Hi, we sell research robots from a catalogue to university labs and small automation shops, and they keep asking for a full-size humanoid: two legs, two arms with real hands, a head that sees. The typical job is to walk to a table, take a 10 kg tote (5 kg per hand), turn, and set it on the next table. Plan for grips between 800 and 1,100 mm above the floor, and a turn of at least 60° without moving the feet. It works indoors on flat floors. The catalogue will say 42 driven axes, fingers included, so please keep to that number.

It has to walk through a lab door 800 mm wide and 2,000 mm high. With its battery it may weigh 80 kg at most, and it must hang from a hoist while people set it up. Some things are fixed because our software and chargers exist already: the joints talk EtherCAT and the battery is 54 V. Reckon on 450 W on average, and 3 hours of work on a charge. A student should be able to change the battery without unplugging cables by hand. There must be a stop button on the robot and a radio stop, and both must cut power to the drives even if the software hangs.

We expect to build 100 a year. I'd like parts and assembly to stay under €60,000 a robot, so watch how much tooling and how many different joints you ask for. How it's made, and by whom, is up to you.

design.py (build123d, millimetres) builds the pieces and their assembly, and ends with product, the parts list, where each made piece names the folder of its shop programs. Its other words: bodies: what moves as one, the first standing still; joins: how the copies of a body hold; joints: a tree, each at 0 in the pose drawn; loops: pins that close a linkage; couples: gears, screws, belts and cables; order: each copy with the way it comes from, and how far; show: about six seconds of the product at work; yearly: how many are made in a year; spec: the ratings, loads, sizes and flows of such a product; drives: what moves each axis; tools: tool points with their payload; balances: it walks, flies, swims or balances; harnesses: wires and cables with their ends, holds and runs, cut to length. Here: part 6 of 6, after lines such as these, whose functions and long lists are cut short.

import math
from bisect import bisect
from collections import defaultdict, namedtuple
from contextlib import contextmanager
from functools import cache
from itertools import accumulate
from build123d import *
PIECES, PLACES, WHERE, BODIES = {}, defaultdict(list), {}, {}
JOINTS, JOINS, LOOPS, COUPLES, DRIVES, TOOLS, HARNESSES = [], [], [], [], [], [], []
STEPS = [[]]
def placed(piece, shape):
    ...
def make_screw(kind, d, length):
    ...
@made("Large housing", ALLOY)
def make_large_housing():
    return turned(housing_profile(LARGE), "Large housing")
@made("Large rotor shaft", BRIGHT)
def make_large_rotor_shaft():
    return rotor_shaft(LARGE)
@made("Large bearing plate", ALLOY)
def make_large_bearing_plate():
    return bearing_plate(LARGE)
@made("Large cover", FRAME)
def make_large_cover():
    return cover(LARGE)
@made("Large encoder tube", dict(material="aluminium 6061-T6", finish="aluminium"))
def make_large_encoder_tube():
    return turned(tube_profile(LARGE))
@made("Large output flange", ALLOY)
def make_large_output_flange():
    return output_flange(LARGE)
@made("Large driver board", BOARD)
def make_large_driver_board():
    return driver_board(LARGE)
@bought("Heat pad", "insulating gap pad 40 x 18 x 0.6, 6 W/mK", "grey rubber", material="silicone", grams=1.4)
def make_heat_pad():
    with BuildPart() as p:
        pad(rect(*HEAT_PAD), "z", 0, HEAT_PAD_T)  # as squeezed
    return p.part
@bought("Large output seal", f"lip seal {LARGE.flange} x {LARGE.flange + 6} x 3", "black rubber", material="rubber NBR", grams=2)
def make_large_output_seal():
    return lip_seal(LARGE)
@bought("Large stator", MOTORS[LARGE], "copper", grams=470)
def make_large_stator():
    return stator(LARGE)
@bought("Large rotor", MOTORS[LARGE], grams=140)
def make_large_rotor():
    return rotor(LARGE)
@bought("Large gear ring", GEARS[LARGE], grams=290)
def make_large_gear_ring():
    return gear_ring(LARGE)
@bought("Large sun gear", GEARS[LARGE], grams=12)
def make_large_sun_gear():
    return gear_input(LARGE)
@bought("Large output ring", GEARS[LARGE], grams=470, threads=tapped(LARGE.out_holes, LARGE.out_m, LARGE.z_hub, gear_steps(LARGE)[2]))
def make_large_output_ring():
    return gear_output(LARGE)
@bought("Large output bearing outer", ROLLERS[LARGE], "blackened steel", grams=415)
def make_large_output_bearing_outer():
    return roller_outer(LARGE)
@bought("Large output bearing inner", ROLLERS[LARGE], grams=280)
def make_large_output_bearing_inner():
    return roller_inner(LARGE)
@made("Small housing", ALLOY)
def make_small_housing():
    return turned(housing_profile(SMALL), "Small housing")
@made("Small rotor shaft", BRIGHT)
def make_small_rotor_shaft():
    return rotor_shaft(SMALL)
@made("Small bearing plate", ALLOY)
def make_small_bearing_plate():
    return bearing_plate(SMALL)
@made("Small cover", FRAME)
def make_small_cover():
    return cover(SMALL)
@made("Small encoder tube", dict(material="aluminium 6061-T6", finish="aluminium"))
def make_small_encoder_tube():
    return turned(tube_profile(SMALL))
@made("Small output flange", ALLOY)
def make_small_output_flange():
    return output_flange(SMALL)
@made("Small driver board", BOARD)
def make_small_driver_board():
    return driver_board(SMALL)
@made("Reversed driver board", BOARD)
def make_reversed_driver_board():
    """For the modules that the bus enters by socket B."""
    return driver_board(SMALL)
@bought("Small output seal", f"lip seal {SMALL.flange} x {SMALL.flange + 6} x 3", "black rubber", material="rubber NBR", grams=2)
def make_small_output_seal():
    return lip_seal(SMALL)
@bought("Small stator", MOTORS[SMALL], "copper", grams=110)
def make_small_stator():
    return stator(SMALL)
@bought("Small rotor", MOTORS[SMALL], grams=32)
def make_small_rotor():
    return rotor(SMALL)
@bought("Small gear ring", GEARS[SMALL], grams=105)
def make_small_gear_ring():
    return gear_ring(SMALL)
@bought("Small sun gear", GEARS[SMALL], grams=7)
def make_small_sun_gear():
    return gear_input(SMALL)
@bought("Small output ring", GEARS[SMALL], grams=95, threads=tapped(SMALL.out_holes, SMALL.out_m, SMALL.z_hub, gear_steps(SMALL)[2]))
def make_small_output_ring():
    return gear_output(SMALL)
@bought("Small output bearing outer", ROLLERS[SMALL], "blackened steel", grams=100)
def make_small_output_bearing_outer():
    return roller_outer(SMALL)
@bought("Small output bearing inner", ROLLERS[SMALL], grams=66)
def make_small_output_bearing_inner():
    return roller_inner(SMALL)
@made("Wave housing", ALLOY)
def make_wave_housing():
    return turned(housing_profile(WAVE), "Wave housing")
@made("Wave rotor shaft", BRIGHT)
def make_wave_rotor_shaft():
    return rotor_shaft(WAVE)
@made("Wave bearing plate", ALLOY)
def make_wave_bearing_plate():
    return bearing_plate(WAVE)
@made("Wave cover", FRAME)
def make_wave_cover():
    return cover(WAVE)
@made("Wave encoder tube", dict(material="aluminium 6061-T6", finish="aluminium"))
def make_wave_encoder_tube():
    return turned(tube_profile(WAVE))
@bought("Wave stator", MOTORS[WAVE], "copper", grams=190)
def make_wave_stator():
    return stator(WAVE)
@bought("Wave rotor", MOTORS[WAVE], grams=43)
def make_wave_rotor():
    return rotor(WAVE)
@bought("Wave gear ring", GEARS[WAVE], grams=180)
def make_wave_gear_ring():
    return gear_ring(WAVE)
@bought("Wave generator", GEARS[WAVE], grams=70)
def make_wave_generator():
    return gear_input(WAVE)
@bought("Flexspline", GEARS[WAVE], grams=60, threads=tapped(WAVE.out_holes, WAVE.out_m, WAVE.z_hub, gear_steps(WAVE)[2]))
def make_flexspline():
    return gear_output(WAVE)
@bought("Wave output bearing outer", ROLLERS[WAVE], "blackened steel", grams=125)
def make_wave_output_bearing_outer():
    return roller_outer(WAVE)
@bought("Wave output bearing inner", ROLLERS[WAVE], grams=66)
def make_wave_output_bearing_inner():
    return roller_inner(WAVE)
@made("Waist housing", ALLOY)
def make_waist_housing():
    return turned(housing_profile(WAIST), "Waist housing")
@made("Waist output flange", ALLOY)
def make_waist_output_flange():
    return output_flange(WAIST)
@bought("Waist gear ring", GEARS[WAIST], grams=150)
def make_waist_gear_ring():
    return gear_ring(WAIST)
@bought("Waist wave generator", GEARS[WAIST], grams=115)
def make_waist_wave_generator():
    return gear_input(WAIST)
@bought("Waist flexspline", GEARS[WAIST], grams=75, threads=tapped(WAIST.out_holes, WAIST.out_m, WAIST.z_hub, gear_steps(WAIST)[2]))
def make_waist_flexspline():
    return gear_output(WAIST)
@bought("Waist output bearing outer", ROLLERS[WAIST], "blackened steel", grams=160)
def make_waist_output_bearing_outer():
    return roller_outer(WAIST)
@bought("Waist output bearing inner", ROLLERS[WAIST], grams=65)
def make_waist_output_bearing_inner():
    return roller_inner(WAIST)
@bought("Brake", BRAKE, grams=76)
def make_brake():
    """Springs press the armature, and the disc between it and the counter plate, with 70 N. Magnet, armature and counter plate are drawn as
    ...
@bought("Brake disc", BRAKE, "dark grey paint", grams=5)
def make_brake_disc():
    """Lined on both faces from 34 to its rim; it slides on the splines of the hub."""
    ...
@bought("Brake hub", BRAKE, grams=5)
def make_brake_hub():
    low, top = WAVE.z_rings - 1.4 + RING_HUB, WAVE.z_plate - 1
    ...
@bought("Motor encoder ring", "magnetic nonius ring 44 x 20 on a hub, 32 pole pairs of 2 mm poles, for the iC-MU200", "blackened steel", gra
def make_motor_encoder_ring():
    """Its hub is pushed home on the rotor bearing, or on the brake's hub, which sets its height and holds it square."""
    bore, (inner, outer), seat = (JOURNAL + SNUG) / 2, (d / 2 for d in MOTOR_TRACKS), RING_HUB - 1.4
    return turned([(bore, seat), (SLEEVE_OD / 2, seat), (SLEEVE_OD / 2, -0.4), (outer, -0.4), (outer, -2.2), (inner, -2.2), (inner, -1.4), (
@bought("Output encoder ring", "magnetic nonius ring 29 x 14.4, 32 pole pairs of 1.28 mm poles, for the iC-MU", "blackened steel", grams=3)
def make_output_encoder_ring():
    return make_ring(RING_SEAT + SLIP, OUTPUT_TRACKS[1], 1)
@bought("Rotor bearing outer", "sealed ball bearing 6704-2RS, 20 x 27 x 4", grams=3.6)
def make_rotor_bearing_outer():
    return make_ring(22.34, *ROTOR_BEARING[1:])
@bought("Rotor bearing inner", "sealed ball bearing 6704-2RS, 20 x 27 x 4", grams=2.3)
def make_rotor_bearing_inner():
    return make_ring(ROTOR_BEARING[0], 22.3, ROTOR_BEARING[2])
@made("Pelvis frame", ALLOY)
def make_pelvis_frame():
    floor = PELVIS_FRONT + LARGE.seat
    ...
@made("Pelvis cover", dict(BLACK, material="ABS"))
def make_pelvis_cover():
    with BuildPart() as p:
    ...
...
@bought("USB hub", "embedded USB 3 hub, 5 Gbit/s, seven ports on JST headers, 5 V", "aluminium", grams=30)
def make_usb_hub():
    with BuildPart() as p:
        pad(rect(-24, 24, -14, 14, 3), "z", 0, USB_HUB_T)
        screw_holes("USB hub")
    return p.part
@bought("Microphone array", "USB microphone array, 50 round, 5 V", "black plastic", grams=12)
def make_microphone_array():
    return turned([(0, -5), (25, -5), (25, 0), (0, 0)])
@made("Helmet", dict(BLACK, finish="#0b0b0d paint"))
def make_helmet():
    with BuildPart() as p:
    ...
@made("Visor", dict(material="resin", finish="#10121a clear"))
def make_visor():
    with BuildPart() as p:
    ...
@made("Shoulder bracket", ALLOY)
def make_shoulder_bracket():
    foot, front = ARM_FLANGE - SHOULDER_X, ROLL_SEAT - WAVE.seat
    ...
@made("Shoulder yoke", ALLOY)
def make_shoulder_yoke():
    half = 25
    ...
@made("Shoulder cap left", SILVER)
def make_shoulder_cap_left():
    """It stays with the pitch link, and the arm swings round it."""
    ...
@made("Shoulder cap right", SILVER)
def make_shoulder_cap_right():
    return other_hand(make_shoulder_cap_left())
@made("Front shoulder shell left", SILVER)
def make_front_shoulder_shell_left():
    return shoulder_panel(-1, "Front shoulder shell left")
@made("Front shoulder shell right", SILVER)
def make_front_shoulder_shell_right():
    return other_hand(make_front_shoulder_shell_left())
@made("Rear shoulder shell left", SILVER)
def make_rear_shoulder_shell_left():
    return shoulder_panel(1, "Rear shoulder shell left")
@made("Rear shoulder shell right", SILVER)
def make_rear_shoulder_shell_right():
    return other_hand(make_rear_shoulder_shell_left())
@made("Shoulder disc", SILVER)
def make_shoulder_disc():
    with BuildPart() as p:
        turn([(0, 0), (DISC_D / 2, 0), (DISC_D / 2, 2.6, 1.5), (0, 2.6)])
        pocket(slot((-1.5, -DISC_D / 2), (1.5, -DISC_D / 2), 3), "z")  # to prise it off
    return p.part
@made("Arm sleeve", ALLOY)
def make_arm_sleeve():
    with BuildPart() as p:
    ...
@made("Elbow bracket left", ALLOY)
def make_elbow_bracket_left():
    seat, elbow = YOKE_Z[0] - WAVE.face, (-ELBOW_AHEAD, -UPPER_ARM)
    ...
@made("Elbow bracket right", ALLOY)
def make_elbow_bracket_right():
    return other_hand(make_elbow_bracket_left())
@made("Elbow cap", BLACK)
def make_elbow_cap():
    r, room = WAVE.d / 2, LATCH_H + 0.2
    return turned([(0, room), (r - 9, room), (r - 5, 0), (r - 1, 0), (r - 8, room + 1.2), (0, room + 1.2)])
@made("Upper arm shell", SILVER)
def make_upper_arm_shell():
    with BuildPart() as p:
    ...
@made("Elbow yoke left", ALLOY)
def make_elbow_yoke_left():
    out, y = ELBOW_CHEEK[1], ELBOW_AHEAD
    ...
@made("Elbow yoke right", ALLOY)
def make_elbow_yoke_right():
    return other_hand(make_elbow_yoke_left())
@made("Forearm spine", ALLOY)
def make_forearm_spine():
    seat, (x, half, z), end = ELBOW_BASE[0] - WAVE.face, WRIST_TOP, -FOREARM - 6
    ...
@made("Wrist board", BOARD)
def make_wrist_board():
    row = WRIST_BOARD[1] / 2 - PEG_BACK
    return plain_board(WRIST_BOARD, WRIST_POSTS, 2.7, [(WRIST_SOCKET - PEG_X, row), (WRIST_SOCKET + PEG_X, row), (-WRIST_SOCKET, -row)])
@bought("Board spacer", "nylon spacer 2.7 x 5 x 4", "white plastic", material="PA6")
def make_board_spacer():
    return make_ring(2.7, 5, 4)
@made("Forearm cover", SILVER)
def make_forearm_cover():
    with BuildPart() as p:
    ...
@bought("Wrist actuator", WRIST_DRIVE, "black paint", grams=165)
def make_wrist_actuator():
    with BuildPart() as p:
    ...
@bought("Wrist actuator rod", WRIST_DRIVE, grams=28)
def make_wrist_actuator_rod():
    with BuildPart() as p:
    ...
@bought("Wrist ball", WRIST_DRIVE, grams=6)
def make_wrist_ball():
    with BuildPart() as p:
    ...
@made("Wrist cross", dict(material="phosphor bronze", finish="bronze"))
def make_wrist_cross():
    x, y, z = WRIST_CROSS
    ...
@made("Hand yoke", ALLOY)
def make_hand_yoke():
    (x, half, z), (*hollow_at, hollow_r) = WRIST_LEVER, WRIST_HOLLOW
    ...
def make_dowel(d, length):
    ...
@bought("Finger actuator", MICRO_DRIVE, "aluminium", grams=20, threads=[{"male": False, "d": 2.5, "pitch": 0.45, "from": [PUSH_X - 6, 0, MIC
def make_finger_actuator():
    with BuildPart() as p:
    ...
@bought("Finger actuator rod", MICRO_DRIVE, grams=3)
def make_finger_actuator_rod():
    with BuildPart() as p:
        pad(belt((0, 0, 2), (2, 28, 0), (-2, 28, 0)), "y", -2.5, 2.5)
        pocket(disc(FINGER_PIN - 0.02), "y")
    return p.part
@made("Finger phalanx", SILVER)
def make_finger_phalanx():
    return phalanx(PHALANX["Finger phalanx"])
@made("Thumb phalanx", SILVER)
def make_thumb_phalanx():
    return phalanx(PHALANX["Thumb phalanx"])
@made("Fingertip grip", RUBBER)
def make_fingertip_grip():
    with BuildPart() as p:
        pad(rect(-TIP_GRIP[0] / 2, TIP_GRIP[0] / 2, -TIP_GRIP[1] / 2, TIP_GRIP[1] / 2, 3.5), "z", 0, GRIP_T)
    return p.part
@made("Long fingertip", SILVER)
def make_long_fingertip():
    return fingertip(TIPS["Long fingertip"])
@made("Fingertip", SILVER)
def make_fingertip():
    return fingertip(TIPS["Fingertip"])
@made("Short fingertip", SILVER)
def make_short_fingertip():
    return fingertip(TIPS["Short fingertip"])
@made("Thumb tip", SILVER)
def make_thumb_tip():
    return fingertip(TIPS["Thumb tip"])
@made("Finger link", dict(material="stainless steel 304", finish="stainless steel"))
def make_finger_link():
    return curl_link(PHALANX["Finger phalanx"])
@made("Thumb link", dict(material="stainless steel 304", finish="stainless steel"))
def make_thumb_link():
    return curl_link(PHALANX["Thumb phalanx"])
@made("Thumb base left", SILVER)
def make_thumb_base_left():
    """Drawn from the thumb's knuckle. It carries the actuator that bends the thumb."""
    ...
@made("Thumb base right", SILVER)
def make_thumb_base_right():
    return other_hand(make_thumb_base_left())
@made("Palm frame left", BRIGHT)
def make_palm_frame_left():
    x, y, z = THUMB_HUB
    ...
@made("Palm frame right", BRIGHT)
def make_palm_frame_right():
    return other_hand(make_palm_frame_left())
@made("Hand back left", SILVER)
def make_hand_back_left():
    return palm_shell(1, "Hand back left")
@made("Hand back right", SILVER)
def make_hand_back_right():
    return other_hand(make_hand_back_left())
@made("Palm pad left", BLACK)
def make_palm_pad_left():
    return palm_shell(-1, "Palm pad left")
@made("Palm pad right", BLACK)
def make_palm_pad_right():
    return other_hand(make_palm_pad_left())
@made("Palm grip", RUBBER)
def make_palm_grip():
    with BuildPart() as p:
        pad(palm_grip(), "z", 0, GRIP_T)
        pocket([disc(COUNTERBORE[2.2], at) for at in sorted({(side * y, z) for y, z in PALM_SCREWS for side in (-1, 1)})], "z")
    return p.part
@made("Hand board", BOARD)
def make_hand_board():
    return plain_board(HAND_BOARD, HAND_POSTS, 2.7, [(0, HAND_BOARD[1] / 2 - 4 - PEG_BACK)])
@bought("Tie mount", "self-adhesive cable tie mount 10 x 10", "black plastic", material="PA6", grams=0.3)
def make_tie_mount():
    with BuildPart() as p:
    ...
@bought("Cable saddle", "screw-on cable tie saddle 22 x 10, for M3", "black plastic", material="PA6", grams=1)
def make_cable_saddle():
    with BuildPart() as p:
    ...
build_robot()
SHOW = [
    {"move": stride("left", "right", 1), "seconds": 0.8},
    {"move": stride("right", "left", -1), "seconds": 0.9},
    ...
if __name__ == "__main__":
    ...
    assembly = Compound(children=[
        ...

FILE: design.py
        *placed("Hard dowel 3x36", make_dowel(3, 36)),  # Hard dowel 3x36
        *placed("Hard dowel 3x10", make_dowel(3, 10)),  # Hard dowel 3x10
        *placed("Cap screw M2x8", make_screw("Cap", 2, 8)),  # Cap screw M2x8
        *placed("Cap screw M3x30", make_screw("Cap", 3, 30)),  # Cap screw M3x30
        *placed("Button screw M3x6", make_screw("Button", 3, 6)),  # Button screw M3x6
        *placed("Cap screw M3x8", make_screw("Cap", 3, 8)),  # Cap screw M3x8
        *placed("Button screw M3x12", make_screw("Button", 3, 12)),  # Button screw M3x12
        *placed("Cap screw M4x10", make_screw("Cap", 4, 10)),  # Cap screw M4x10
        *placed("Knurled pin 2.5x8", make_dowel(2.5, 8)),  # Knurled pin 2.5x8
        *placed("Knurled pin 2.5x16", make_dowel(2.5, 16)),  # Knurled pin 2.5x16
        *placed("Dowel 2.5x16", make_dowel(2.5, 16)),  # Dowel 2.5x16
        *placed("Cap screw M2.5x8", make_screw("Cap", 2.5, 8)),  # Cap screw M2.5x8
        *placed("Dowel 3x28", make_dowel(3, 28)),  # Dowel 3x28
        *placed("Dowel 2.5x40", make_dowel(2.5, 40)),  # Dowel 2.5x40
        *placed("Tapping screw 2.2x16", make_screw("Tapping", 2.2, 16)),  # Tapping screw 2.2x16
        *placed("Flat screw M4x10", make_screw("Flat", 4, 10)),  # Flat screw M4x10
        *placed("Cap screw M2.5x10", make_screw("Cap", 2.5, 10)),  # Cap screw M2.5x10
        *placed("Dowel 5x10", make_dowel(5, 10)),  # Dowel 5x10
        *placed("Dowel 5x30", make_dowel(5, 30)),  # Dowel 5x30
        *placed("Button screw M4x20", make_screw("Button", 4, 20)),  # Button screw M4x20
        *placed("Button screw M4x16", make_screw("Button", 4, 16)),  # Button screw M4x16
        *placed("Button screw M4x12", make_screw("Button", 4, 12)),  # Button screw M4x12
        *placed("Flat screw M3x12", make_screw("Flat", 3, 12)),  # Flat screw M3x12
        *placed("Flat screw M4x25", make_screw("Flat", 4, 25)),  # Flat screw M4x25
        *placed("Tapping screw 2.9x9.5", make_screw("Tapping", 2.9, 9.5)),  # Tapping screw 2.9x9.5
    ])

product = {
    "name": "MagicBot Gen1 humanoid robot",
    "yearly": 100,
    "pieces": {name: entry for name, entry in PIECES.items() if PLACES[name]},
    "bodies": BODIES,
    # Glue is retaining compound in the joint modules and rubber cement under the soles and the hands' grips. The visor, the shoulder discs, the elbow caps,
    # the microphones and the tie mounts sit on double-sided tape that peels off for service
    "joins": JOINS,
    # An ankle has its full roll from -65 to +5 degrees of pitch. Toward +30 one crank nears dead centre, and 8 degrees either way are left.
    "joints": JOINTS,
    "loops": LOOPS,
    "couples": COUPLES,
    # Both payloads at full reach to one side, with the trunk leaning that way, ask up to 150 N m of the waist roll. Its motor gives 0.7 N m rated and 2 at peak:
    # through 160:1 at 65 % that is 73 and 208, and the gear bears 60 and 160.
    # Wrists and ankles are rated at mid travel with both of their motors on one axis
    "drives": DRIVES,
    "tools": TOOLS,
    "balances": True,
    # Rails, all from the power board:
    #   VBAT        54 V, 45 A: battery (60 A fuse), its dock and an XT90. A resistor precharges the drives; then two transistor switches in series close.
    #               Each has a contact of the stop button to itself; the radio stop's receiver on the board opens them without the computers.
    #   +54V_LEFT_LEG, +54V_RIGHT_LEG   30 A fuses, AWG12 and XT60: hip roll, hip pitch and knee in a chain.
    #   +54V_B      20 A fuse on a large module's board, two AWG18 a pole: hip yaw from the hip roll module; the two ankle modules from the knee, 11 A rated and 32 for a second.
    #   +54V_PELVIS 10 A fuse: pelvis board and the two waist modules.
    #   +54V_LEFT, +54V_RIGHT   15 A fuses, two AWG18 a pole to the shoulder and AWG20 beyond: the five modules of an arm in a chain, 14 A with all at their rating, then the wrist board, with a 3 A fuse for each of its actuators.
    #   +54V_NECK   10 A fuse: the two neck modules.
    #   +12V, +12V_GPU   4 A each, ahead of the stop: motion computer; perception computer with lidar, cameras, screen, microphones and speaker. Each feeds its fan.
    #   +12V of a hand   3 A from the wrist board: hand board and six actuators, on RS-485.
    # The small and strain wave motors draw up to 5.5 A at rated torque, and 16 A for a few seconds at peak.
    # Each module's driver board takes the motor's three phases and the brake on soldered pins, reads both encoder rings, and passes EtherCAT on.
    # Gigabit Ethernet joins the two computers. The pack reports to the motion computer over CAN, and its thermistor and charge enable go to the charger's inlet.
    "harnesses": HARNESSES,
    "order": STEPS[0],
    "show": SHOW,
    "spec": {"grams": 78000, "volts": 54, "watts": 450, "run_hours": 3},
}
